Subject: 125 A plug for heavy site cable

Hello,

We supply power distribution to building sites, ports and event crews. We need a rewirable three-phase cable plug to IEC 60309-2: 400 V, 125 A, 3P+N+E, 6 h. We expect to sell 20,000 a year at a middle price.

It must fit standard sockets. These need a shroud 81.5 mm outside, at least 72.5 mm inside and 75 mm long. Inside stand four 10 mm pins and a 12 mm earth, 71 mm long and evenly spaced on a 42.5 mm circle, with a 6 mm pilot, 32 mm long, in the middle. A key 6 mm wide and high lines up with earth. Each main pin can take 80 N to push in. The watertight socket has a 104 mm collar, its end level with the insert, and two opposite locking ramps 116 mm across. The plug must be drawn up 1.5 mm by hand. We measured that collar on a sample, so check it against the standard's sheet.

Electricians wire it on site with hand tools: flexible cores of 16 to 50 mm², a pilot core of 1 to 2.5 mm², and cable 26 to 50 mm across. A 200 N pull may move the cable 2 mm at most. Reaching live parts must take a tool. We need 5.5 mm clearance, 6.3 mm creepage and no more than 50 K rise at the terminals.

It will lie in puddles and be dropped on concrete. Plugged in and locked, it must be IP67. Our sockets stand close together and our cases are shallow: 145 mm wide, 320 mm long and 1.8 kg are the limits.

We machine and press metal and mould plastics and rubber. Regular suppliers do castings, sheet work, extrusions, plating, springs and standard hardware.

Regards

---

**What the socket and the site ask**

The socket fixes the front of the plug. The freedom lies behind the insert face: holding the pins, clamping the cores, keeping water out and gripping the cable.

Five main pins at 80 N push back with 400 N in all. The cable pulls with 200 N. At 125 A, a 10 mm pin carries 125 / 78.5 = 1.6 A/mm². Neighbouring poles stand 2 × 21.25 × sin 36° = 25 mm apart, and that spacing governs the terminals.

**A housing that opens at the terminals**

The housing is a front body with shroud and flange, and a long grip that screws onto it. Two half shells would give easy access, but their two seams would each run about 165 mm and cut through the gland thread. A screwed joint needs one round seal.

The front body's threaded spigot ends at z = 187, and the foremost terminal screw's edge lies at z = 186. With the grip off, every power terminal is open to a hexagon key from the side.

An 85 × 2.5 O-ring seals the joint. It lies in a radial gap of 45.05 − 43 = 2.05 mm, a squeeze of 18 %, which does not depend on where the turn ends. The hub has 24 notches, so with a 3 mm pitch one comes round every 0.125 mm of travel. A slide on the grip enters a notch and blocks unscrewing. Its barb catches square and is lifted with a 3 mm screwdriver through a cross slot, so unscrewing the grip takes a tool.

Housing, ring and nut are flame-retardant polycarbonate, chosen for toughness and insulation. Aluminium would put a conductive shell round the terminals, which would need its own earth bond.

**Drawing up on the socket**

A loose ring turns on the hub between flange and grip. Its 3.0 mm web runs in a 3.4 mm gap. Two lugs run behind the socket's ramps, and the web pushes the flange forward. Each lug rises 2.3 mm over 22 mm, a slope of 6°, shallow enough for friction to hold. Less the 0.4 mm end play, it draws the plug up 1.9 mm.

The ring is 128.8 mm across and has six finger recesses. Two wings standing out 15 mm would turn more easily but reach 159 mm, and the limit is 145 mm.

The face gasket is 4 mm thick and stands 1 mm proud of the insert face. It is therefore squeezed 25 % when the socket's insert meets the plug's.

**Terminals in a 25 mm pitch**

Each main contact is one piece of brass: pin in front, 20 mm barrel behind. A 24 mm barrel would leave 1 mm between poles. It would also add π/4 × (24² − 20²) × 49.5 mm × 8.5 g/cm³ = 58 g a contact, or 290 g a plug, and break the mass limit.

The conductor bore is 12 mm and 27 mm deep. On centre it would leave 4 mm of wall for the M8 screws, about three turns. Moved 2.5 mm inward, it leaves 6.5 mm, or five turns. Turning screws would cut fine strands, so a bronze pressure plate lies between, and its wings gather the strands.

The contacts stand in the insulating tubes of a carrier. A cover closes the tubes from behind, and flats on the barrels key them to it. Pushing loads go through cover and three screws into the front body. The screws are unevenly spaced, so the one opposite earth takes 400 × 26.7 / 59.7 = 179 N and the other two 111 N each. Pulling loads go from barrel shoulder to carrier and ledge. Carrier and cover are glass-filled polyamide, for stiffness. Barriers on the carrier run between the cover's sockets and lengthen the creepage path at their joint.

The pilot ends 39 mm short of the main pins, so it makes last and breaks first. Its terminal lies behind the others, in a tower on the cover.

**One gland for 26 to 50 mm**

A separate saddle clamp would take about 35 mm of length and bring the plug to 325 mm, over the limit. So one gland both seals and grips: a nut with a 35° cone closes a 24-finger collet on a rubber sleeve. The nut travels 8 mm, which closes the jaws by 2 × 8 × tan 35° = 11 mm across.

One sleeve for the whole range would have to close 25 mm. At that radius, 15.5 mm, 24 jaws have 4.1 mm each, less than their 5.2 mm width. Instead the sleeve's bore is 51 mm, and three nested reducers bring it to 45, 39 or 33 mm. The fitter pulls out those that the cable does not pass. Each step is 6 mm, well inside the 11 mm of closing.

The sleeve's cuff sits on the grip's nose inside the collet's ring, squeezed by about a fifth, so that joint does not rely on the nut. The collet is unfilled polyamide because its fingers bend by an estimated 3 %. A second slide locks the nut in one of 18 pockets. Freed by thumb, it would let a bare hand open the gland and reach in towards the terminals. So its barb too catches square, 0.9 mm deep, and its clip lies sunk between cheeks. A 3 mm screwdriver lifts the barb through a cross slot and pushes the slide on until its head can be gripped.

**Making 20,000 a year**

The volume pays for injection moulds.
- **Front body and grip:** two side slides each, with round unscrewing steels for the threads. The long bores have at least 0.6° of draft.
- **Ring:** windows under the lugs let the core form their ramps without slides.
- **Collet:** its ribs run on into the ring, so a two-plate mould is enough.
- **Rubber rings:** compression moulded, parted away from the sealing faces.
- **Contacts:** turned from bar, milled, drilled, tapped and nickel plated.
- **Pressure plates:** 100,000 a year, so a progressive die stamps and bends them.

Terminal screws, pilot screw, carrier screws and O-ring are bought in standard sizes.

**Putting it together**

1. Put pressure plates and terminal screws into the contacts.
2. Seat the carrier in the front body and load the contacts, screws outward.
3. Add cover, carrier screws and pilot screw.
4. Fit the greased O-ring and pass the ring on from behind, its lugs through the flange's gaps.
5. Stretch the face gasket over the shroud.
6. Screw on the grip and snap in its slide.
7. Add the sleeve with its reducers, the collet, the greased nut and the nut's slide.

**Check against the brief**

- **Socket fit:** shroud, pins, pilot and key met, drawn to the brief's sizes. The shroud's bore is 72.5 mm at its floor, the least allowed, so its mould tolerance must run upward only. The ring's fit rests on a measured sample and must be checked against the standard's sheet before tooling.
- **Draw-up, 1.5 mm by hand:** the travel is met, 1.9 mm; the effort against the gasket is to be tested.
- **Width, length, mass:** met, 128.8 of 145 mm, 290 of 320 mm with the nut slack, and 1.6 of 1.8 kg.
- **Pin load, 80 N each:** the load path is complete; screw hold in the bosses is to be tested.
- **Conductors:** missed for the thickest 50 mm² cores, otherwise to be tested. The raised pressure plate leaves 10.4 mm for a 50 mm² core to enter, but IEC 60228 lets a flexible one be 11 mm across, so the bore or the plate's raised position must give at least 0.6 mm more before release. 16 mm² and the pilot's 1 mm² are the hardest to clamp.
- **Cable size:** met for 26 to 50 mm, with 51 mm open and 33 mm closing to about 22 mm.
- **Cable pull:** holding 200 N is expected but to be tested. The 2 mm limit is missed on thin cables: the rubber is estimated to give up to 4 mm on the thinnest, and 2 mm or less from 32 mm up. The reducers need a rubber more than twice as stiff to bring 4 mm down to 2; its grade, seal and closing torque have to be tested on 26 mm cable.
- **Tool to reach live parts:** met. Housing joint and gland nut are each locked by a slide that takes a screwdriver to free; refitting a cable takes a little longer for it.
- **Clearance and creepage:** shortest path estimated at 7 mm; to be measured.
- **Temperature rise, IP67, drops:** to be tested.
- **Middle price:** not costed.

Three points stay open. The nut should be tightened to 15 Nm, because 22 Nm can overstrain a hot or soaked collet; the model has no mark of that torque, and the nut must carry one. Moisture swells the collet's ring and eases the cuff's squeeze. In polyamide 6 it would fall from 22 % to an estimated 12 % in damp air. Soaking brings about three times the water of damp air and would take the whole squeeze, so the collet is moulded in polyamide 12, which takes up about a sixth as much. Soaked, it loses about 3 × 10 / 6 = 5 points and keeps an estimated 17 %. That costs more, and the nut's torque has to be tested anew. And the pin end is watertight only when locked in a socket or capped. The model has no cap, yet the plug will lie in puddles, so the buyer must be asked whether one is to go with it.

The model that follows still has the soft reducers, the 10.4 mm core entry and no torque mark. I hold back its release until all three are changed.

design.py (build123d, millimetres) builds the pieces and their assembly, and ends with product, the parts list, where each made piece names the folder of its shop programs. Its other words: bodies: what moves as one, the first standing still; joins: how the copies of a body hold; joints: a tree, each at 0 in the pose drawn; after: joints that move first; holds_by: the pair that keeps a setting, or hand, or load; flexible: thin and springy; stops: copies that meet at the end of a range; followers: pushed along until they touch; order: each copy with the way it comes from, and how far; show: about six seconds of the product at work; stands: false if it is held, hung or bolted down; comes_out: pulls right out; pushed: stays until it is moved on; bends: pressed aside as the other moves; limbs: a latch, tab or flap that bends as part of its piece; yearly: how many are made in a year; spec: the ratings, loads, sizes and flows of such a product; tools: tool points with their payload. Part 1 of 2:

FILE: design.py
"""Rewirable cable plug, IEC 60309-2: 125 A, 400 V, 3P+N+E with pilot, 6 h, IP67.

The plug is drawn along z, from the cable entry at z = 0 to the shroud's rim, with key and earth toward +x.
"""
from math import cos, degrees, hypot, radians, sin, tan

from build123d import *


LENGTH = 290
WALL, RIB, DRAFT = 3.5, 2, 0.6
PLAY, EDGE = 0.2, 0.5
LEAN, LIFT = 45, 23.6

# Mating face: IEC 60309-2, 125 A, five poles
SHROUD_R, SHROUD_BORE_R, SHROUD_L = 81.5 / 2, 72.5 / 2, 75
POLES, PIN_CIRCLE_R = 5, 42.5 / 2
PHASE_D, EARTH_D, PIN_L = 10, 12, 71
KEY_W, KEY_H, KEY_L = 6, 6, 16
PILOT_D, PILOT_L = 6, 32  # short: it makes last and breaks first
FLOOR = LENGTH - SHROUD_L
SEAT = FLOOR - WALL  # carrier and barrels bear on this plane

# Front body and face gasket
RIM_W, LEAD_IN = 1.4, 14
KEY_POCKET_H, KEY_POCKET_L, KEY_WEB = 3, 11, 2
PANEL_W, PANEL_L, PANEL_Z, PANEL_DEPTH = 19, 54, 250, 0.8
BEAD, NIB_W, NIB_R, NIB_T = 0.3, KEY_W, SHROUD_R + KEY_H, 1.2  # they enter the socket's collar and key groove
FLANGE_R, GASKET_LAND_R, GASKET_RIM = 57.5, 52, 1.5
GASKET_T, GASKET_PROUD = 4, 1  # a socket squeezes it 25 % before its insert meets the floor
GASKET_STRETCH = 0.85  # its bore is 2 % under the shroud
SEAT_R, ROOT_FILLET = 36.5, 1  # the shroud's wall runs on into the flange at full thickness
HUB_R, HUB_H = 49.8, 3.4  # the ring runs on it
NOTCHES, NOTCH_W = 24, 9.2  # the housing locks at every 15 degrees
O_RING_D, CORD = 85, 2.5  # 50 Shore, greased; it seals radially, at any notch
GROOVE_W, GROOVE_DEPTH, SHOULDER_L = 3.3, 2.05, 1.8
BODY_THREAD_R, PITCH, THREAD_DEPTH, SPIGOT_END = 43, 3, 1.5, 187
SCREW_CIRCLE_R, SCREW_ANGLES = 33, (36, 180, 324)  # uneven, so the carrier fits one way
BOSS_D, BOSS_HOLE, BOSS_END = 8, 3.25, 198
GASKET_FACE = FLOOR + GASKET_PROUD
FLANGE_FRONT = GASKET_FACE - GASKET_T
FLANGE_BACK = FLANGE_FRONT - WALL
MOUTH = FLANGE_BACK - HUB_H
GROOVE_R, GROOVE_Z = BODY_THREAD_R + GROOVE_DEPTH, MOUTH - SHOULDER_L - GROOVE_W

RING_R, RING_BACK_R, RING_BORE_R = 64.4, 62.5, 58.6
RING_FRONT, RING_BACK = 228, 188
LUG_R, LUG_W, LUG_TOP, LUG_ANGLES = 53, 29, 230, (60, 240)
PAD_W, PAD_RAMP = 39, 3
LUG_T, LUG_NOSE, LUG_RAMP = 3.5, 1.2, 22  # a self-locking ramp of 6 degrees draws the plug in
LUG_GAP, HUB_PLAY = 36, 0.3  # degrees left open in the flange; play a side
RECESSES = 6
RING_RECESS = dict(back=(60.4, RING_BACK), front=(61.4, 214.5), top=(64.3, 220.3), apexes=(40, 49), bevel=0.1)

# Grip
GRIP_R, STEP_R, STEP_Z, STEP_L = 46.3, 45.2, 166, 3
WAIST_R, WAIST_Z = 36.5, 75.5
COLLAR_R, COLLAR_FRONT, COLLAR_BACK = 46.7, 65, 57.5
NUT_STOP, COLLAR_HOLLOW_Z = 64.5, 69  # the nut runs 8 in under the collar
MOUTH_R, MOUTH_T, WAIST_BORE_R = 53, 2.8, 33
GLAND_THREAD_R, GLAND_END = 37.5, 43.5
NOSE_R, NOSE_BORE_R, NOSE_L = 29.6, 27, 7  # the cable seal's cuff sits on it

# Gland nut, drawn slack
NUT_R, NUT_BACK_R, NUT_RIM_R, NUT_TURN = 45.1, 42.8, 44.5, -10
NUT_FRONT, NUT_CROWN, NUT_BACK = 56.5, 54, 7
NUT_RECESS = dict(back=(40.2, NUT_BACK), front=(42.9, 38.5), top=(45.2, 43), apexes=(25.5, 35.5), bevel=1)
TICKS, TICK_W, TICK_DEPTH, TICK_START = 16, 0.8, 0.3, 14
ENTRY_R, CONE_Z, CONE_SLOPE = 25.5, 2, tan(radians(35))  # the cone closes the jaws by 11 across; it is greased like the thread
POCKETS, POCKET_R, POCKET_W = 18, (39.8, 43), 12.4
POCKET_Z, POCKET_LEG_Z, POCKET_DEEP_Z = 40, 32, 26  # floors under a recess, beside it and in a land
NUT_GROOVE_R, NUT_GROOVE_Z = 37.7, 11.5  # it cores out the back, round the cone
NUT_HOLLOW, NUT_HOLLOW_L = (37, 40.3, 18), 8  # radii and angle; depth
CONE_TOP = CONE_Z + (GLAND_THREAD_R - ENTRY_R) / CONE_SLOPE

# Collet and cable seal, moulded open to 51 for cables up to 50; the reducing rings' bores of 45, 39 and 33 take cables down to 26
FINGERS, FINGER_T, FINGER_W, JAW_W = 24, 1.5, 7, 5.2
JAW_R, JAW_Z, JAW_L, HOOK = 28, 7.5, 18, 1.5
HEEL_R, HEEL_W, ROOT_Z = 35, 2, 38  # the heel stands near the jaw's middle, so the jaw doesn't tip
COLLET_R, COLLET_BORE_R = 35.4, 32.1  # its ring bears on the grip's end and squeezes the cuff 22 % on the nose
DOGS, DOG_R, DOG_W, DOG_H, DOG_PLAY = 8, 34.7, 5, 3, 0.5  # the ring has room to swell and roll
CUFF_R, CUFF_T, CUFF_Z, CUFF_BEAD, BEAD_Z = 28.9, 2.7, 34, 0.6, 40.5
REDUCERS, REDUCER_T, REDUCER_L, REDUCER_BEAD = 3, 3, 20, 0.6
KNEE_Z = JAW_Z + JAW_L
HEEL_Z = CONE_Z + (HEEL_R - ENTRY_R) / CONE_SLOPE
REDUCER_BORES = [ENTRY_R - REDUCER_T * (k + 1) for k in range(REDUCERS)]

# Locking slides
GUIDE_W = 15
CHEEK_R, CHEEK_OUT_Z, CHEEK_IN_Z, CHEEK_FLARE = 45.8, 81.5, 85, 1  # the nut slide's clip lies 0.3 below their tops
NUT_SLIDE_W, NUT_SLIDE_X, NUT_GUIDE_Z = 11, 40, 81
NUT_CATCH, NUT_TRAVEL = 10.5, 9.5  # from head to barb; it locks the nut anywhere from slack to home
BODY_SLIDE_W, BODY_SLIDE_X, BODY_GUIDE_Z = 8, 47.5, 172
BODY_CATCH, BODY_TRAVEL, BLADE_SLOT = 11, 3.5, 3.5  # a 3 mm screwdriver lifts either slide's barb from the side
SLIDE_T, BRIDGE_T, LIP = 2.2, 1.6, 0.4  # the bolt runs under a bridge with a stop lip
CLIP_T, BARB_L, DETENT = 0.9, 1.8, 0.7  # a barbed clip runs over the bridge
BRIDGE_X = SLIDE_T + PLAY + BRIDGE_T
CLIP_X = BRIDGE_X + LIP + PLAY
NUT_GUIDE_L = NUT_GUIDE_Z - NUT_STOP
BODY_GUIDE_L = MOUTH - BODY_GUIDE_Z

# Contacts
TIP_R, TIP_L, TIP_DROP = 5, 4, 2
BARREL_D, BARREL_END, FLATS, FLATS_L = 20, 162, 17, 3
WIRE_D, WIRE_DEPTH, WIRE_OFFSET = 12, 27, 2.5  # for 16 to 50 mm2; off centre, so the screws engage five turns
CLAMP_D, CLAMP_L, CLAMP_Z = 8, 16, (170, 182)
CLAMP_PITCH, CLAMP_TRAVEL = 1.25, 7.8  # across the empty bore
PLATE_T, PLATE_BEND_R, PLATE_W, PLATE_X = 0.6, 1.8, 4, 2.5  # pressure plate; the screws bear on it at this x
WING_W, WING_L, WING_ANGLE, TAIL_L = 1.4, 23, 30, 11
PLATE_FRONT, TAIL_Z = BARREL_END + WIRE_DEPTH - 1, BARREL_END - PLAY
PILOT_BARREL_D, PILOT_END, PILOT_TURN = 8, 146, 108
PILOT_WIRE_D, PILOT_WIRE_DEPTH, PILOT_OFFSET = 3.5, 10, 0.75  # for 1 to 2.5 mm2
PILOT_CLAMP_D, PILOT_CLAMP_L, PILOT_CLAMP_Z = 3, 8, 151  # when tight it still stands in the tower's slot and keys the pin
PILOT_PITCH, PILOT_TRAVEL = 0.5, 3
POWER_CONTACT = (FLOOR + PIN_L, BARREL_D, BARREL_END, WIRE_D, WIRE_DEPTH, WIRE_OFFSET, CLAMP_D, CLAMP_Z)
PILOT_CONTACT = (FLOOR + PILOT_L, PILOT_BARREL_D, PILOT_END, PILOT_WIRE_D, PILOT_WIRE_DEPTH, PILOT_OFFSET, PILOT_CLAMP_D, [PILOT_CLAMP_Z])

# Carrier and cover
DISC_R, TUBE_WALL, SOCKET_WALL = 33, 2.2, 1.1
BARRIER_W, BARRIER_T = 11, 1.8  # 7 mm of creepage across the joint with the cover
COVER_R, COVER_T, ENTRY_D, FUNNEL_L = 39.5, 3, 12.5, 5
WELL_D, WELL_BORE, SCREW_HOLE = 11, 7.4, 3.9
SCREW_D, SCREW_L, SCREW_HEAD_D, SCREW_HEAD_H = 3.5, 16, 6.6, 2.9
CARRIER_R = SEAT_R - 0.7
COVER_FRONT = BARREL_END - 2 * PLAY
COVER_BACK = COVER_FRONT - COVER_T
TUBE_END = COVER_FRONT + FLATS_L

# Places
POSE = Pos(Z=LIFT) * Rot(Y=LEAN)
POLE_PLACES = [Rot(Z=360 / POLES * k) * Pos(PIN_CIRCLE_R, 0) for k in range(POLES)]  # earth, L1, L2, L3, N
CLAMP_PLACES = [place * Pos(PLATE_X + CLAMP_L, 0, z) * Rot(Y=90) for place in POLE_PLACES for z in CLAMP_Z]
PILOT_CLAMP = Rot(Z=PILOT_TURN) * Pos(PILOT_WIRE_D / 2 - PILOT_OFFSET + PILOT_CLAMP_L, 0, PILOT_CLAMP_Z) * Rot(Y=90)
SCREW_PLACES = [Rot(Z=angle) * Pos(SCREW_CIRCLE_R, 0) for angle in SCREW_ANGLES]
LUG_PLACES = [Rot(Z=angle) for angle in LUG_ANGLES]
NUT_GUIDE = Pos(NUT_SLIDE_X, 0, NUT_GUIDE_Z)
BODY_GUIDE = Pos(BODY_SLIDE_X, 0, BODY_GUIDE_Z) * Rot(X=180)


def draft(height):
    return height * tan(radians(DRAFT))


def radius_at(edge, t):
    return hypot((edge @ t).X, (edge @ t).Y)


def outline(*corners, plane=Plane.XZ):
    """A closed sketch through (u, v) or (u, v, corner radius)."""
    with BuildSketch(plane) as sketch:
        Polygon(*[c[:2] for c in corners], align=None)
        for u, v, radius in (c for c in corners if len(c) == 3):
            fillet(sketch.vertices().sort_by_distance((u, v, 0))[0], radius)
    return sketch.sketch


def both_sides(*corners, x=0):
    """A sketch across the x axis, from its +y half."""
    return outline(*corners, *[(-c[0], *c[1:]) for c in reversed(corners)], plane=Plane.YZ.offset(x))


def band(*corners):
    """Half a ring of that section, on the +x side."""
    with BuildPart() as half:
        revolve(Rot(Z=-90) * outline(*corners), Axis.Z, 180)
    return half.part


def sector(inner, outer, angle, z):
    with BuildSketch(Plane.XY.offset(z)) as sketch:
        Circle(outer)
        Circle(inner, mode=Mode.SUBTRACT)
        half = 2 * outer * tan(radians(angle / 2))
        Polygon((0, 0), (2 * outer, -half), (2 * outer, half), align=None, mode=Mode.INTERSECT)
    return sketch.sketch


def discs(d, z, places=(Pos(),)):
    with BuildSketch(Plane.XY.offset(z)) as sketch:
        with Locations(*places):
            Circle(d / 2)
    return sketch.sketch


def recess(back, front, top, apexes, bevel):
    """A finger recess: its floor runs through the points (r, z), between the sides of a leaning 90 degree wedge."""
    reach, z = 30, back[1] - EDGE
    slant = Vector(apexes[1] - apexes[0], 0, top[1] - z)
    with BuildPart() as cutter:
        wedge = outline((apexes[0], 0), (apexes[0] + reach, -reach), (apexes[0] + reach, reach), plane=Plane.XY.offset(z))
        extrude(wedge, slant.length + 1, dir=slant.normalized())
        add(band((back[0] - bevel, z), (top[0], z), top, front, (back[0], z + 2)), mode=Mode.INTERSECT)
        fillet([e for e in cutter.edges() if e.length > reach / 2 and abs(e.center().Y) > 1 and radius_at(e, 0.5) < front[0]], 1)
    return cutter.part


def make_front_body():
    bore, shoulder = BODY_THREAD_R - WALL, GROOVE_R - PLAY
    with BuildPart() as panel:
        with BuildSketch(Plane.XZ.offset(SHROUD_R + EDGE)), Locations((0, PANEL_Z)):
            RectangleRounded(PANEL_W, PANEL_L, 2.5)
        extrude(amount=-3, taper=30)
        extrude(discs(2 * (SHROUD_R - PANEL_DEPTH), FLOOR), SHROUD_L, mode=Mode.SUBTRACT)
    with BuildPart() as key:
        with Locations((SHROUD_R + KEY_H / 2 - EDGE, 0, LENGTH - KEY_L / 2)):
            Box(KEY_H + 2 * EDGE, KEY_W, KEY_L)
        fillet(key.faces().sort_by(Axis.X)[-1].edges(), 1)
        with Locations(*[(SHROUD_R + EDGE + KEY_POCKET_H / 2, side * KEY_W / 2, LENGTH - KEY_L / 2) for side in (1, -1)]):
            Box(KEY_POCKET_H, KEY_W - KEY_WEB, KEY_POCKET_L, mode=Mode.SUBTRACT)
    with BuildPart() as notch:
        extrude(both_sides((NOTCH_W / 2 + draft(HUB_H), MOUTH), (NOTCH_W / 2, FLANGE_BACK)), FLANGE_R, dir=(1, 0, 0))
        add(band((shoulder, MOUTH), (MOUTH_R, MOUTH), (MOUTH_R, FLANGE_BACK), (shoulder + draft(HUB_H), FLANGE_BACK)), mode=Mode.INTERSECT)
    with BuildPart() as body:
        revolve(outline(
            (DISC_R + PLAY, FLOOR), (SHROUD_BORE_R, FLOOR), (SHROUD_BORE_R + draft(SHROUD_L - LEAD_IN), LENGTH - LEAD_IN),
            (SHROUD_R - RIM_W, LENGTH, EDGE), (SHROUD_R, LENGTH, EDGE), (SHROUD_R, GASKET_FACE + 4 * BEAD), (SHROUD_R + BEAD, GASKET_FACE + BEAD),
            (SHROUD_R + BEAD, GASKET_FACE), (SHROUD_R, GASKET_FACE), (SHROUD_R, FLANGE_FRONT, ROOT_FILLET), (FLANGE_R, FLANGE_FRONT),
            (FLANGE_R - draft(WALL), FLANGE_BACK), (HUB_R, FLANGE_BACK), (HUB_R - draft(HUB_H), MOUTH), (shoulder, MOUTH),
            (shoulder - draft(SHOULDER_L), MOUTH - SHOULDER_L), (BODY_THREAD_R, MOUTH - SHOULDER_L), (BODY_THREAD_R, SPIGOT_END + THREAD_DEPTH),
            (BODY_THREAD_R - THREAD_DEPTH, SPIGOT_END), (bore, SPIGOT_END), (bore - draft(FLANGE_BACK - SPIGOT_END), FLANGE_BACK - EDGE, WALL),
            (SEAT_R, SEAT, ROOT_FILLET), (DISC_R + PLAY + draft(WALL), SEAT)), Axis.Z)
        add(key.part)
        add(panel.part, mode=Mode.SUBTRACT)
        # A pointed nib and the bead keep the gasket on
        extrude(outline((SHROUD_R - 1, -NIB_W / 2), (NIB_R, 0), (SHROUD_R - 1, NIB_W / 2), plane=Plane.XY.offset(GASKET_FACE)), NIB_T)
        # Screw bosses, tied to the wall
        extrude(discs(BOSS_D, FLOOR, SCREW_PLACES), BOSS_END - FLOOR, taper=DRAFT)
        with BuildSketch(Plane.XY.offset(SEAT)), Locations(*SCREW_PLACES):
            Rectangle(bore + 1 - SCREW_CIRCLE_R, RIB, align=(Align.MIN, Align.CENTER))
        extrude(amount=BOSS_END - SEAT, taper=DRAFT)
        extrude(discs(BOSS_HOLE, BOSS_END, SCREW_PLACES), SEAT - BOSS_END + 1, taper=DRAFT, mode=Mode.SUBTRACT)
        # Gaps that let the ring's lugs pass, and the notches for the housing slide
        for place in LUG_PLACES:
            extrude(place * sector(LUG_R - EDGE, RING_R, LUG_GAP, FLANGE_FRONT), -WALL, mode=Mode.SUBTRACT)
        with PolarLocations(0, NOTCHES):
            add(notch.part, mode=Mode.SUBTRACT)
    return body.part


def make_face_gasket():
    with BuildPart() as gasket:
        bore = SHROUD_R - GASKET_STRETCH
        revolve(outline((bore, FLANGE_FRONT + ROOT_FILLET), (bore + ROOT_FILLET, FLANGE_FRONT), (FLANGE_R, FLANGE_FRONT),
                        (FLANGE_R, FLANGE_FRONT + GASKET_RIM), (GASKET_LAND_R, GASKET_FACE), (bore, GASKET_FACE)), Axis.Z)
    return gasket.part


def lug_window():
    """The room under a lug, open to the rear; its roof is the lug's ramp."""
    z, half, slope = RING_BACK - 1, LUG_W / 2 + PLAY, draft(LUG_TOP - RING_BACK)
    inner, outer = LUG_R - PLAY, RING_BORE_R
    with BuildPart() as window:
        extrude(outline((-half - slope, z), (half + slope, z), (half, LUG_TOP - LUG_NOSE), (half - LUG_RAMP, LUG_TOP - LUG_T),
                        (-half, LUG_TOP - LUG_T), plane=Plane.YZ), RING_R, dir=(1, 0, 0))
        add(band((inner - slope, z), (outer + slope, z), (outer, LUG_TOP), (inner, LUG_TOP)), mode=Mode.INTERSECT)
    return window.part


def make_bayonet_ring():
    web_front, web_back, wall = FLANGE_BACK - PLAY, MOUTH + PLAY, RING_BORE_R + 1
    with BuildPart() as lug:
        extrude(both_sides((LUG_W / 2 + PLAY, web_front), (LUG_W / 2 - PLAY, LUG_TOP)), RING_R, dir=(1, 0, 0))
        add(band((LUG_R - draft(LUG_TOP - web_front), web_front), (wall, web_front), (wall, LUG_TOP), (LUG_R, LUG_TOP)),
            mode=Mode.INTERSECT)
    with BuildPart() as ring:
        revolve(outline(
            (HUB_R + HUB_PLAY, web_back), (RING_BORE_R - PLAY - draft(web_back - RING_BACK), web_back, EDGE), (RING_BORE_R - PLAY, RING_BACK),
            (RING_BACK_R, RING_BACK, EDGE), (RING_R, RING_FRONT - 1), (RING_R - PLAY, LUG_TOP), (RING_BORE_R, LUG_TOP),
            (RING_BORE_R - draft(LUG_TOP - web_front), web_front), (HUB_R + HUB_PLAY, web_front)), Axis.Z)
        # The rim is lowered between the lugs' pads
        for place in LUG_PLACES:
            extrude(place * outline((PAD_W / 2, RING_FRONT), (RING_R + 1, RING_FRONT), (RING_R + 1, LUG_TOP), (PAD_W / 2 - PAD_RAMP, LUG_TOP),
                                    plane=Plane.YZ), RING_R, both=True, mode=Mode.SUBTRACT)
        fillet([e for e in ring.edges() if min((e @ t).Z for t in (0, 1)) > RING_FRONT - EDGE
                and all(radius_at(e, t) > RING_R - EDGE for t in (0, 0.5, 1))], 0.8)
        with Locations(*LUG_PLACES):
            add(lug.part)
            add(lug_window(), mode=Mode.SUBTRACT)
        with PolarLocations(0, RECESSES):
            add(recess(**RING_RECESS), mode=Mode.SUBTRACT)
    return ring.part


def tunnel(width, length, below=PLAY):
    """The way of a slide's bolt under the bridge."""
    half = width / 2 + PLAY
    with BuildPart() as way_in:
        extrude(both_sides((half, 0), (half + draft(length), -length)), GUIDE_W, both=True)
        extrude(outline((-below, 0), (SLIDE_T + PLAY, 0), (SLIDE_T + PLAY + draft(length), -length), (-below - draft(length), -length)),
                GUIDE_W, both=True, mode=Mode.INTERSECT)
    return way_in.part


def clip_way(catch, travel, *end):
    """The section of a clip's way over the bridge: the barb stops at the lip, rubs on the bridge and drops at its end."""
    out = CLIP_X + WALL
    return outline((out, 0), (BRIDGE_X + LIP, 0), (BRIDGE_X + LIP, travel - catch), (BRIDGE_X, travel - catch), *end, (out, end[-1][1]))


def nut_tunnel():
    """Cored down to the grip's wall, but for a rib on which the slide runs."""
    with BuildPart() as way_in:
        add(tunnel(NUT_SLIDE_W, NUT_GUIDE_L, NUT_SLIDE_X - GLAND_THREAD_R - EDGE))
        extrude(both_sides((RIB / 2 + draft(NUT_GUIDE_L), 0), (RIB / 2, -NUT_GUIDE_L), x=-PLAY), WALL, dir=(-1, 0, 0), mode=Mode.SUBTRACT)
    return NUT_GUIDE * way_in.part


def make_grip():
    minor, thread_end, skirt = BODY_THREAD_R - THREAD_DEPTH, SPIGOT_END - 1, NUT_R + HUB_PLAY
    nose_end, guide_top = GLAND_END - NOSE_L, BODY_SLIDE_X + CLIP_X + CLIP_T + EDGE
    with BuildPart() as guide:
        extrude(both_sides((GUIDE_W / 2 + CHEEK_FLARE, NUT_STOP), (GUIDE_W / 2, CHEEK_IN_Z + 1), x=WAIST_R - 1), GUIDE_W, dir=(1, 0, 0))
        extrude(outline((WAIST_R - 1, NUT_STOP), (CHEEK_R, NUT_STOP), (CHEEK_R, CHEEK_OUT_Z, EDGE), (WAIST_R - 1, CHEEK_IN_Z)),
                GUIDE_W, both=True, mode=Mode.INTERSECT)
    with BuildPart() as grip:
        revolve(outline(
            (GROOVE_R + 0.6, MOUTH), (MOUTH_R, MOUTH), (MOUTH_R, MOUTH - MOUTH_T), (GROOVE_R + WALL, MOUTH - WALL, 1), (GRIP_R, GROOVE_Z - 5),
            (GRIP_R, STEP_Z), (STEP_R, STEP_Z - STEP_L), (WAIST_R, WAIST_Z, 1), (COLLAR_R, COLLAR_FRONT, 1), (COLLAR_R, COLLAR_BACK),
            # Under the collar: the nut's stop, the gland thread and the nose
            (skirt, COLLAR_BACK), (skirt - 0.1, NUT_STOP - 1.5), (NUT_RIM_R + PLAY, NUT_STOP), (NUT_RIM_R - RIB, NUT_STOP),
            (GLAND_THREAD_R + 1.5, COLLAR_HOLLOW_Z, 1), (GLAND_THREAD_R + PLAY, COLLAR_HOLLOW_Z), (GLAND_THREAD_R, NUT_STOP),
            (GLAND_THREAD_R, GLAND_END + THREAD_DEPTH), (GLAND_THREAD_R - THREAD_DEPTH, GLAND_END), (NOSE_R, GLAND_END),
            (NOSE_R - draft(NOSE_L), nose_end + 2), (NOSE_R - 1, nose_end), (NOSE_BORE_R + EDGE, nose_end), (NOSE_BORE_R, GLAND_END + WALL),
            # The bore, the housing thread and the O-ring's seat
            (WAIST_BORE_R, GLAND_END + WALL, 1), (WAIST_BORE_R + draft(WAIST_Z - GLAND_END), WAIST_Z), (minor - draft(thread_end - STEP_Z), STEP_Z),
            (minor, thread_end - 1), (BODY_THREAD_R, thread_end), (BODY_THREAD_R, GROOVE_Z), (GROOVE_R, GROOVE_Z, EDGE), (GROOVE_R, MOUTH - 1.5)), Axis.Z)
        extrude(dogs(0, GLAND_END), -DOG_H, taper=DRAFT)
        # Guide of the nut slide: its clip too lies sunk between cheeks, and its barb catches square; the blade's slot runs out over the collar
        add(guide.part)
        extrude(both_sides((NUT_SLIDE_W / 2 + PLAY, NUT_GUIDE_Z), (NUT_SLIDE_W / 2 + PLAY, CHEEK_IN_Z), x=WAIST_R + 1),
                GUIDE_W, dir=(1, 0, 0), mode=Mode.SUBTRACT)
        add(nut_tunnel(), mode=Mode.SUBTRACT)
        extrude(NUT_GUIDE * clip_way(NUT_CATCH, NUT_TRAVEL, (BRIDGE_X, -NUT_CATCH)), NUT_SLIDE_W / 2 + PLAY, both=True, mode=Mode.SUBTRACT)
        with Locations((NUT_SLIDE_X + SLIDE_T, 0, NUT_GUIDE_Z - NUT_CATCH + PLAY)):
            Box(GUIDE_W, 2 * GUIDE_W, BLADE_SLOT, align=(Align.MIN, Align.CENTER, Align.MAX), mode=Mode.SUBTRACT)
        # Guide of the housing slide: the clip lies sunk between cheeks, and its barb catches square, in a slot for a screwdriver
        extrude(outline((GRIP_R - EDGE, BODY_GUIDE_Z), (guide_top, BODY_GUIDE_Z, 1), (guide_top, MOUTH), (GRIP_R - EDGE, MOUTH)),
                BODY_SLIDE_W / 2 + EDGE + RIB, both=True)
        add(BODY_GUIDE * tunnel(BODY_SLIDE_W, BODY_GUIDE_L), mode=Mode.SUBTRACT)
        extrude(BODY_GUIDE * clip_way(BODY_CATCH, BODY_TRAVEL, (BRIDGE_X, -BODY_CATCH)), BODY_SLIDE_W / 2 + PLAY, both=True, mode=Mode.SUBTRACT)
        with Locations((BODY_SLIDE_X + SLIDE_T, 0, BODY_GUIDE_Z + BODY_CATCH - PLAY)):
            Box(GUIDE_W, GUIDE_W, BLADE_SLOT, align=(Align.MIN, Align.CENTER, Align.MIN), mode=Mode.SUBTRACT)
    return grip.part


def slide(width, length, catch, head):
    """A flat bolt, and a barbed spring clip that hangs from its head."""
    barb, back = BRIDGE_X - PLAY - DETENT, CLIP_X + CLIP_T
    with BuildPart() as bolt:
        extrude(outline((0, -length, 0.8), (SLIDE_T, -length, 0.8), (SLIDE_T, 0), (CLIP_X, 0), (CLIP_X, -catch), (barb, -catch), (barb, -catch - EDGE),
                        (CLIP_X, -catch - BARB_L), (back, -catch - BARB_L), *head), width / 2, both=True, taper=DRAFT)
    return bolt.part


def make_nut_slide():
    """Its head is smooth too, and can be gripped only once a screwdriver has pushed it out."""
    return slide(NUT_SLIDE_W, NUT_GUIDE_L + NUT_TRAVEL - PLAY, NUT_CATCH, [(CLIP_X + CLIP_T, SLIDE_T, 1.5), (0, SLIDE_T)])


def make_housing_slide():
    """Its head is smooth, and gives a fingernail no hold."""
    return slide(BODY_SLIDE_W, BODY_GUIDE_L + HUB_H - 2 * PLAY, BODY_CATCH, [(CLIP_X + CLIP_T, SLIDE_T, 1.5), (0, SLIDE_T)])


def lock_pockets():
    """They take the slide's bolt, and run on to core out the nut's wall between the recesses."""
    (inner, outer), bolt, slope = POCKET_R, NUT_FRONT - NUT_TRAVEL - 1, draft(NUT_FRONT - POCKET_DEEP_Z)
    half, pockets = POCKET_W / 2 - slope, []
    stepped = [(-half, POCKET_Z), (half - 2 * RIB, POCKET_Z), (half - RIB, POCKET_LEG_Z), (half, POCKET_LEG_Z)]
    for k, floor in enumerate((stepped, [(-half, POCKET_DEEP_Z), (half, POCKET_DEEP_Z)], [(-y, z) for y, z in reversed(stepped)])):
        with BuildPart() as pocket:
            extrude(outline((-POCKET_W / 2, NUT_FRONT), *floor, (POCKET_W / 2, NUT_FRONT), plane=Plane.YZ), NUT_R, dir=(1, 0, 0))
            add(band((inner, NUT_FRONT), (outer, NUT_FRONT), (outer - PLAY, bolt), (inner + RIB, POCKET_Z), (inner + RIB - PLAY, POCKET_DEEP_Z),
                     (inner + slope, POCKET_DEEP_Z)), mode=Mode.INTERSECT)
        pockets += [place * pocket.part for place in PolarLocations(0, RECESSES, 360 / POCKETS * (k + 0.5))]
    return pockets


def make_gland_nut():
    end_r = ENTRY_R + 3
    with BuildPart() as tick:
        extrude(outline((NUT_R - TICK_DEPTH - draft(12), NUT_CROWN - 12), (NUT_R + 1, NUT_CROWN - 12), (NUT_R + 1, NUT_FRONT), (NUT_RIM_R - TICK_DEPTH, NUT_FRONT),
                        (NUT_RIM_R - TICK_DEPTH, NUT_CROWN + EDGE), (NUT_R - TICK_DEPTH, NUT_CROWN)), TICK_W / 2, both=True)
    with BuildPart() as nut:
        revolve(outline(
            (ENTRY_R + 1, 0), (end_r, 0), (end_r + CONE_SLOPE * NUT_GROOVE_Z, NUT_GROOVE_Z), (NUT_GROOVE_R, NUT_GROOVE_Z), (NUT_GROOVE_R + 0.1, NUT_BACK),
            (NUT_BACK_R - 2, NUT_BACK), (NUT_BACK_R, NUT_BACK + 1.8), (NUT_R, NUT_CROWN), (NUT_RIM_R, NUT_CROWN + EDGE),
            (NUT_RIM_R, NUT_FRONT), (GLAND_THREAD_R, NUT_FRONT), (GLAND_THREAD_R, CONE_TOP), (ENTRY_R, CONE_Z)), Axis.Z)
        with PolarLocations(0, TICKS, TICK_START):
            add(tick.part, mode=Mode.SUBTRACT)
        add(lock_pockets(), mode=Mode.SUBTRACT)
        for k in range(RECESSES):  # the lands' ends are hollow
            extrude(Rot(Z=360 / RECESSES * (k + 0.5)) * sector(*NUT_HOLLOW, NUT_BACK), NUT_HOLLOW_L, taper=DRAFT, mode=Mode.SUBTRACT)
        with PolarLocations(0, RECESSES):
            add(recess(**NUT_RECESS), mode=Mode.SUBTRACT)
    return nut.part


def finger_inside():
    """The inner line of a finger: the hook behind the seal, the jaw and the stem."""
    return [(JAW_R - HOOK, JAW_Z - HOOK), (JAW_R - HOOK, JAW_Z), (JAW_R, JAW_Z), (JAW_R + draft(JAW_L), KNEE_Z),
            (COLLET_BORE_R - draft(ROOT_Z - KNEE_Z), KNEE_Z + 2), (COLLET_BORE_R, ROOT_Z)]


def dogs(play, z):
    """They stand on the grip's end and keep the collet from turning."""
    with BuildSketch(Plane.XY.offset(z)) as keys, PolarLocations(DOG_R, DOGS, 180 / DOGS):
        Rectangle(RIB + 2 * play, DOG_W + 2 * play)
    return keys.sketch


def make_collet():
    """A ring with thin, ribbed fingers; the nut's cone bears on each rib's heel and presses the jaw under it onto the seal."""
    slope, tip, root = draft(GLAND_END - ROOT_Z), JAW_Z - HOOK, COLLET_BORE_R + FINGER_T
    back = root - draft(ROOT_Z - KNEE_Z)
    with BuildPart() as heel:
        extrude(both_sides((HEEL_W / 2, tip), (HEEL_W / 2 + draft(ROOT_Z - tip), ROOT_Z)), GLAND_THREAD_R, dir=(1, 0, 0))
        add(band((JAW_R + EDGE, JAW_Z - EDGE), (HEEL_R, HEEL_Z, 4), (COLLET_R, ROOT_Z), (root - 1, ROOT_Z), (root - 1, KNEE_Z + 2), (JAW_R + 1, KNEE_Z)),
            mode=Mode.INTERSECT)
    with BuildPart() as finger:
        extrude(both_sides((JAW_W / 2, tip), (FINGER_W / 2, ROOT_Z)), COLLET_R, dir=(1, 0, 0))
        add(band(*finger_inside(), (root + 1, ROOT_Z), (root, ROOT_Z - 1, 2), (back, KNEE_Z + 1),
                 (JAW_R + FINGER_T + draft(JAW_L), KNEE_Z - 1), (JAW_R + FINGER_T, JAW_Z + 1), (JAW_R, tip)), mode=Mode.INTERSECT)
        add(heel.part)
    with BuildPart() as collet:
        # The ring rolls a little as the fingers close; its front is eased to stay clear of the nut's thread
        revolve(outline((COLLET_BORE_R, ROOT_Z), (COLLET_R, ROOT_Z), (COLLET_R - slope, BEAD_Z), (COLLET_R - EDGE, GLAND_END),
                        (COLLET_BORE_R + CUFF_BEAD, GLAND_END), (COLLET_BORE_R + slope, GLAND_END - 1.2)), Axis.Z)
        extrude(dogs(DOG_PLAY, GLAND_END), -DOG_H - PLAY, taper=DRAFT, mode=Mode.SUBTRACT)
        with PolarLocations(0, FINGERS):
            add(finger.part)
    return collet.part


def beaded(radius):
    """The face between two nested rubber rings, with the bead that locks them."""
    middle = JAW_Z + REDUCER_L / 2
    return [(radius, middle - 1), (radius + REDUCER_BEAD, middle - 0.4), (radius + REDUCER_BEAD, middle + 0.4), (radius, middle + 1),
            (radius, JAW_Z + REDUCER_L)]


def seal_bore(radius):
    """A rubber ring's bore, from its lead-in."""
    return [(radius + 1, JAW_Z), (radius, JAW_Z + 2), *beaded(radius)]


def make_cable_seal():
    """A sleeve of 50 Shore: the jaws squeeze its narrow end on the cable. Its cuff is drawn free."""
    outer, front = CUFF_R + CUFF_T, GLAND_END - PLAY
    with BuildPart() as seal:
        revolve(outline(*seal_bore(ENTRY_R), (CUFF_R, CUFF_Z), (CUFF_R, front), (outer, front), (outer, BEAD_Z + 2), (outer + CUFF_BEAD, BEAD_Z + EDGE),
                        (outer + CUFF_BEAD, BEAD_Z - EDGE), (outer, BEAD_Z - 2), (outer, CUFF_Z - 1), (JAW_R, KNEE_Z + 1), (JAW_R, JAW_Z)), Axis.Z)
    return seal.part


def make_reducer(bore):
    """A ring of 50 Shore that nests in the seal, and is pulled out for thicker cables."""
    with BuildPart() as ring:
        revolve(outline(*seal_bore(bore), *reversed(beaded(bore + REDUCER_T)), (bore + REDUCER_T, JAW_Z)), Axis.Z)
    return ring.part


def make_carrier():
    """A disc with an insulating tube for each contact."""
    depth, rim = SEAT - TUBE_END, CARRIER_R
    with BuildPart() as carrier:
        revolve(outline((0, FLOOR), (DISC_R, FLOOR), (DISC_R + draft(WALL), SEAT), (rim, SEAT), (rim - draft(COVER_T), SEAT - COVER_T),
                        (DISC_R - 2, SEAT - COVER_T), (DISC_R - 3, SEAT), (0, SEAT)), Axis.Z)
        # Webs join neighbouring tubes, and run on as barriers between the cover's sockets
        for thickness, end in ((3 * TUBE_WALL, TUBE_END), (BARRIER_T + 2 * draft(depth), BARREL_END)):
            with BuildSketch(Plane.XY.offset(SEAT)), PolarLocations(PIN_CIRCLE_R * cos(radians(180 / POLES)), POLES, 180 / POLES):
                Rectangle(BARRIER_W + 2 * draft(depth), thickness)
            extrude(amount=end - SEAT, taper=DRAFT)
        for barrel, places in ((BARREL_D, POLE_PLACES), (PILOT_BARREL_D, [Pos()])):
            extrude(discs(barrel + 2 * (PLAY + TUBE_WALL), SEAT, places), -depth, taper=DRAFT)
            extrude(discs(barrel + 2 * (PLAY + draft(depth)), TUBE_END, places), depth, taper=DRAFT, mode=Mode.SUBTRACT)
        for pin_d, places in ((EARTH_D, POLE_PLACES[:1]), (PHASE_D, POLE_PLACES[1:]), (PILOT_D, [Pos()])):
            extrude(discs(pin_d + 2 * PLAY, SEAT, places), WALL, taper=DRAFT, mode=Mode.SUBTRACT)
        half = CLAMP_D / 2 + 0.3
        for place in POLE_PLACES:
            extrude(place * both_sides((half + 0.3, TUBE_END), (half, CLAMP_Z[1] + half + PLAY, 4)), BARREL_D, dir=place.position, mode=Mode.SUBTRACT)
        with BuildSketch(Plane.XY.offset(FLOOR)), Locations(*SCREW_PLACES), Locations((BOSS_D / 2, 0)):
            SlotCenterToCenter(BOSS_D, BOSS_D + 3 * PLAY)
        extrude(amount=-WALL - COVER_T, taper=DRAFT, mode=Mode.SUBTRACT)
    return carrier.part


def tail_grooves():
    """The pressure plates' tails slide in them."""
    with BuildPart() as grooves:
        with BuildSketch(Plane.XY.offset(TUBE_END)), Locations(*POLE_PLACES):
            Rectangle(PLATE_X + TAIL_L + EDGE, PLATE_W + 4 * PLAY, align=(Align.MIN, Align.CENTER))
        extrude(amount=TAIL_Z - PLATE_T - PLAY - TUBE_END, taper=DRAFT)
    return grooves.part


def make_cover():
    """It traps and keys the barrels, guides the conductors and hides its screws in wells."""
    entries = [place * Pos(-WIRE_OFFSET, 0) for place in POLE_PLACES]
    tower_end, well = PILOT_END - PLAY - 2, BOSS_END - COVER_FRONT
    with BuildPart() as cover:
        extrude(discs(2 * COVER_R, COVER_FRONT), -COVER_T, taper=DRAFT)
        with BuildSketch(Plane.XY.offset(COVER_FRONT)) as socket:
            Circle(BARREL_D / 2 + PLAY)
            Rectangle(2 * BARREL_D, FLATS + 2 * PLAY, mode=Mode.INTERSECT)
        extrude(discs(BARREL_D + 2 * (PLAY + SOCKET_WALL), COVER_FRONT, POLE_PLACES), FLATS_L, taper=DRAFT)
        for place in POLE_PLACES:
            extrude(place * socket.sketch, FLATS_L, mode=Mode.SUBTRACT)
        chamfer([edge for face in cover.faces().group_by(Axis.Z)[-1] for edge in face.inner_wires()[0].edges()], EDGE)
        add(tail_grooves(), mode=Mode.SUBTRACT)
        # Conductor funnels
        extrude(discs(BARREL_D, COVER_BACK, entries), -FUNNEL_L, taper=DRAFT)
        extrude(discs(ENTRY_D + 2, COVER_BACK - FUNNEL_L, entries), COVER_T + FUNNEL_L, taper=7, mode=Mode.SUBTRACT)
        # Screw wells
        extrude(discs(WELL_D + 2 * draft(well), COVER_FRONT, SCREW_PLACES), well, taper=DRAFT)
        extrude(discs(WELL_BORE + 2 * draft(well), COVER_BACK, SCREW_PLACES), well, taper=DRAFT, mode=Mode.SUBTRACT)
        extrude(discs(SCREW_HOLE, BOSS_END, SCREW_PLACES), -well, mode=Mode.SUBTRACT)
        # Tower over the pilot's terminal, slotted for its screw
        extrude(discs(PILOT_BARREL_D + 2 * TUBE_WALL, COVER_BACK), tower_end - COVER_BACK, taper=DRAFT)
        extrude(discs(PILOT_BARREL_D + 3 * PLAY, COVER_FRONT), PILOT_END - PLAY - COVER_FRONT, taper=DRAFT, mode=Mode.SUBTRACT)
        extrude(discs(PILOT_WIRE_D + 1.5, tower_end), COVER_T, mode=Mode.SUBTRACT)
        half = PILOT_CLAMP_D / 2 + PLAY
        extrude(Rot(Z=PILOT_TURN) * both_sides((half + PLAY, tower_end), (half, PILOT_CLAMP_Z + half)), PILOT_BARREL_D,
                dir=Vector(1, 0).rotate(Axis.Z, PILOT_TURN), mode=Mode.SUBTRACT)
    return cover.part


def contact(d, tip, barrel_d, end, wire_d, wire_depth, offset, clamp_d, clamp_z):
    """A pin and its terminal barrel; the clamping screws enter from +x."""
    with BuildPart() as pin:
        with BuildSketch(Plane.XZ):
            with BuildLine():
                Polyline((d / 2 - TIP_DROP, tip), (0, tip), (0, end), (barrel_d / 2, end), (barrel_d / 2, SEAT - EDGE),
                         (barrel_d / 2 - EDGE, SEAT), (d / 2, SEAT), (d / 2, tip - TIP_L))
                RadiusArc((d / 2, tip - TIP_L), (d / 2 - TIP_DROP, tip), -TIP_R)
            make_face()
        revolve(axis=Axis.Z)
        # Conductor bore and tapped holes
        r = wire_d / 2
        bore = outline((0, end), (r + EDGE, end), (r, end + EDGE), (r, end + wire_depth), (0, end + wire_depth + r * tan(radians(20))))
        revolve(Pos(-offset, 0) * bore, Axis((-offset, 0, 0), (0, 0, 1)), mode=Mode.SUBTRACT)
        with BuildSketch(Plane.YZ.offset(-offset)), Locations(*[(0, z) for z in clamp_z]):
            Circle(clamp_d / 2)
        extrude(amount=barrel_d, mode=Mode.SUBTRACT)
    return pin.part


def power_pin(d):
    with BuildPart() as pin:
        add(contact(d, *POWER_CONTACT))
        with Locations(*[(0, side * BARREL_D / 2, BARREL_END) for side in (1, -1)]):
            Box(BARREL_D, BARREL_D - FLATS, 2 * FLATS_L, mode=Mode.SUBTRACT)
    return pin.part


def make_phase_pin():
    return power_pin(PHASE_D)


def make_earth_pin():
    return power_pin(EARTH_D)


def make_pilot_pin():
    return contact(PILOT_D, *PILOT_CONTACT)


def make_pressure_plate():
    """It keeps the turning screws off the strands, which its wings gather; its tail is captive behind the barrel and lifts it."""
    turn, half, inner, outer = radians(WING_ANGLE), PLATE_W / 2, PLATE_BEND_R, PLATE_BEND_R + PLATE_T
    x, y = PLATE_X - outer * (1 - cos(turn)) - WING_W * sin(turn), half + outer * sin(turn) + WING_W * cos(turn)
    under, back = PLATE_X - PLATE_T, TAIL_Z - PLATE_T
    wing = [(PLATE_X, half + outer * tan(turn / 2), outer), (x, y), (x - PLATE_T * cos(turn), y - PLATE_T * sin(turn)),
            (under, half + inner * tan(turn / 2), inner)]
    with BuildPart() as plate:
        extrude(outline(*wing, *[(c[0], -c[1], *c[2:]) for c in reversed(wing)], plane=Plane.XY.offset(PLATE_FRONT)), WING_L, dir=(0, 0, -1))
        extrude(outline((under, PLATE_FRONT - WING_L), (under, back, outer), (PLATE_X + TAIL_L, back), (PLATE_X + TAIL_L, TAIL_Z),
                        (PLATE_X, TAIL_Z, inner), (PLATE_X, PLATE_FRONT - WING_L)), half, both=True)
    return plate.part


def make_set_screw(d, length):
    """ISO 4026."""
    with BuildPart() as screw:
        extrude(discs(d, 0), -length)
        chamfer(screw.edges().sort_by(Axis.Z)[0], min(0.6, 0.12 * d))
        with BuildSketch():
            RegularPolygon(d / 4, 6, major_radius=False)
        extrude(amount=-d / 2, mode=Mode.SUBTRACT)
    return screw.part


def make_carrier_screw():
    """Thread-forming pan head screw."""
    with BuildPart() as screw:
        revolve(outline((0, -SCREW_L), (SCREW_D / 10, -SCREW_L), (SCREW_D / 2, 0.8 * SCREW_D - SCREW_L), (SCREW_D / 2, 0),
                        (SCREW_HEAD_D / 2, 0), (SCREW_HEAD_D / 2, SCREW_HEAD_H, 1.2), (0, SCREW_HEAD_H)), Axis.Z)
        with BuildSketch(Plane.XY.offset(SCREW_HEAD_H)):
            Rectangle(3.6, 0.8)
            Rectangle(0.8, 3.6)
        extrude(amount=-1.6, mode=Mode.SUBTRACT)
    return screw.part


def make_o_ring():
    with BuildPart() as ring:
        Torus((O_RING_D + CORD) / 2, CORD / 2)
    return ring.part

if __name__ == "__main__":
    phase_pin, terminal_screw, carrier_screw = make_phase_pin(), make_set_screw(CLAMP_D, CLAMP_L), make_carrier_screw()
    pressure_plate = make_pressure_plate()
    assembly = Compound(children=[
        POSE * make_front_body(),  # Front body-1
        POSE * make_face_gasket(),  # Face gasket-1
        POSE * make_bayonet_ring(),  # Bayonet ring-1
        POSE * make_carrier(),  # Contact carrier-1
        POSE * make_cover(),  # Carrier cover-1
        *[POSE * place * Pos(Z=BOSS_END - COVER_T) * Rot(X=180) * carrier_screw for place in SCREW_PLACES],  # Carrier screw
        POSE * POLE_PLACES[0] * make_earth_pin(),  # Earth pin-1
        *[POSE * place * phase_pin for place in POLE_PLACES[1:]],  # Phase pin
        *[POSE * place * pressure_plate for place in POLE_PLACES],  # Pressure plate
        *[POSE * place * terminal_screw for place in CLAMP_PLACES],  # Terminal screw
        POSE * Rot(Z=PILOT_TURN) * make_pilot_pin(),  # Pilot pin-1
        POSE * PILOT_CLAMP * make_set_screw(PILOT_CLAMP_D, PILOT_CLAMP_L),  # Pilot screw-1
        POSE * Pos(Z=GROOVE_Z + GROOVE_W - CORD / 2) * make_o_ring(),  # Housing O-ring-1
        POSE * make_grip(),  # Grip-1
        POSE * BODY_GUIDE * make_housing_slide(),  # Housing slide-1
        POSE * NUT_GUIDE * make_nut_slide(),  # Nut slide-1
        POSE * make_cable_seal(),  # Cable seal-1
        POSE * make_reducer(REDUCER_BORES[0]),  # Large reducer-1
        POSE * make_reducer(REDUCER_BORES[1]),  # Middle reducer-1
        POSE * make_reducer(REDUCER_BORES[2]),  # Small reducer-1
        POSE * make_collet(),  # Collet-1
        POSE * Rot(Z=NUT_TURN) * make_gland_nut(),  # Gland nut-1
    ])


def at(x, y, z):
    return list((POSE * Pos(x, y, z)).position)


def way(place):
    return list((POSE * place).z_axis.direction)


def thread(male, radius, start, end):
    return {"male": male, "d": 2 * radius, "pitch": PITCH, "from": [0, 0, start], "to": [0, 0, end]}


def clip(piece, guide, width, catch):
    hinge = guide * Pos(CLIP_X + CLIP_T / 2, 0, -EDGE) * Rot(X=90)
    return {"name": f"{piece.lower()} clip", "of": f"{piece}-1", "range": [0, bent(catch, DETENT + LIP + PLAY)],
            "box": [[SLIDE_T + EDGE, -width, -catch - BARB_L - EDGE], [CLIP_X + WALL, width, -EDGE]], "at": at(*hinge.position), "axis": way(hinge)}


def bent(catch, lift=DETENT + PLAY):
    """Degrees by which a clip bends when its barb is lifted."""
    return degrees(lift / (catch - EDGE))


def copies(name, count):
    return [f"{name}-{k + 1}" for k in range(count)]


FRONT, BACK = way(Pos()), way(Rot(X=180))
RED, GREY, BLACK = "#d81e28 plastic", "#93b1b5 plastic", "black plastic"
PINS = ["Earth pin-1", *copies("Phase pin", POLES - 1)]
CLAMPS = copies("Terminal screw", len(CLAMP_PLACES))
PLATES = copies("Pressure plate", POLES)
RUBBERS = ["Cable seal-1", "Large reducer-1", "Middle reducer-1", "Small reducer-1"]
NUT_CLIP_UP, BODY_CLIP_UP = {"nut slide clip": bent(NUT_CATCH)}, {"housing slide clip": bent(BODY_CATCH)}
GRIP_OFF = -360 * (GROOVE_Z - SPIGOT_END) / PITCH
NUT_OFF, NUT_HOME = -360 * (NUT_FRONT - GLAND_END) / PITCH, 360 * (NUT_STOP - NUT_FRONT) / PITCH
TERMINALS = [(CLAMPS[k], [PLATES[k // 2], PINS[k // 2]], place, CLAMP_PITCH, -360 * CLAMP_TRAVEL / CLAMP_PITCH)
             for k, place in enumerate(CLAMP_PLACES)]
TERMINALS += [("Pilot screw-1", ["Pilot screw-1", "Pilot pin-1"], PILOT_CLAMP, PILOT_PITCH, -360 * PILOT_TRAVEL / PILOT_PITCH)]

product = {
    "name": "Industrial three-phase plug, IEC 60309-2, 125 A, 3P+N+E, IP67",
    "yearly": 20000,
    "pieces": {
        "Front body": {"folder": "front_body", "material": "PC V0", "finish": RED,
                       "threads": [thread(True, BODY_THREAD_R, SPIGOT_END, GROOVE_Z)]},
        "Bayonet ring": {"folder": "bayonet_ring", "material": "PC V0", "finish": GREY},
        "Grip": {"folder": "grip", "material": "PC V0", "finish": GREY,
                 "threads": [thread(False, BODY_THREAD_R, SPIGOT_END - 1, GROOVE_Z), thread(True, GLAND_THREAD_R, GLAND_END, NUT_STOP)]},
        "Gland nut": {"folder": "gland_nut", "material": "PC V0", "finish": GREY,
                      "threads": [thread(False, GLAND_THREAD_R, CONE_TOP, NUT_FRONT)]},
        "Contact carrier": {"folder": "carrier", "material": "PA6-GF30 V0", "finish": BLACK},
        "Carrier cover": {"folder": "cover", "material": "PA6-GF30 V0", "finish": BLACK},
        "Collet": {"folder": "collet", "material": "PA12", "finish": BLACK, "flexible": True},
        "Nut slide": {"folder": "nut_slide", "material": "PA6-GF30", "finish": BLACK},
        "Housing slide": {"folder": "housing_slide", "material": "PA6-GF30", "finish": BLACK},
        "Face gasket": {"folder": "face_gasket", "material": "rubber EPDM", "finish": "black rubber"},
        "Cable seal": {"folder": "cable_seal", "material": "rubber EPDM", "finish": "black rubber"},
        **{f"{size} reducer": {"folder": f"{size.lower()}_reducer", "material": "rubber EPDM", "finish": "black rubber"}
           for size in ("Large", "Middle", "Small")},
        "Pressure plate": {"folder": "pressure_plate", "material": "phosphor bronze", "finish": "tin"},
        "Phase pin": {"folder": "phase_pin", "material": "brass C360", "finish": "nickel"},
        "Earth pin": {"folder": "earth_pin", "material": "brass C360", "finish": "nickel"},
        "Pilot pin": {"folder": "pilot_pin", "material": "brass C360", "finish": "nickel"},
        "Terminal screw": {"bought": f"ISO4026 M{CLAMP_D}x{CLAMP_L}", "finish": "stainless steel"},
        "Pilot screw": {"bought": f"ISO4026 M{PILOT_CLAMP_D}x{PILOT_CLAMP_L}", "finish": "stainless steel"},
        "Carrier screw": {"bought": f"TAPPING {SCREW_D}x{SCREW_L}"},
        "Housing O-ring": {"bought": f"ORING {O_RING_D}x{CORD}"},
    },
    "bodies": {
        "front": ["Front body-1"],
        "ring": ["Bayonet ring-1"],
        "grip": ["Grip-1", "Collet-1", *RUBBERS],
        "nut": ["Gland nut-1"],
        "nut slide": ["Nut slide-1"],
        "housing slide": ["Housing slide-1"],
        **{screw.lower(): [screw] for screw, *_ in TERMINALS},
        **{plate.lower(): [plate] for plate in PLATES},
    },
    "joins": [[inner, outer, "snap"] for outer, inner in zip(RUBBERS, RUBBERS[1:])],
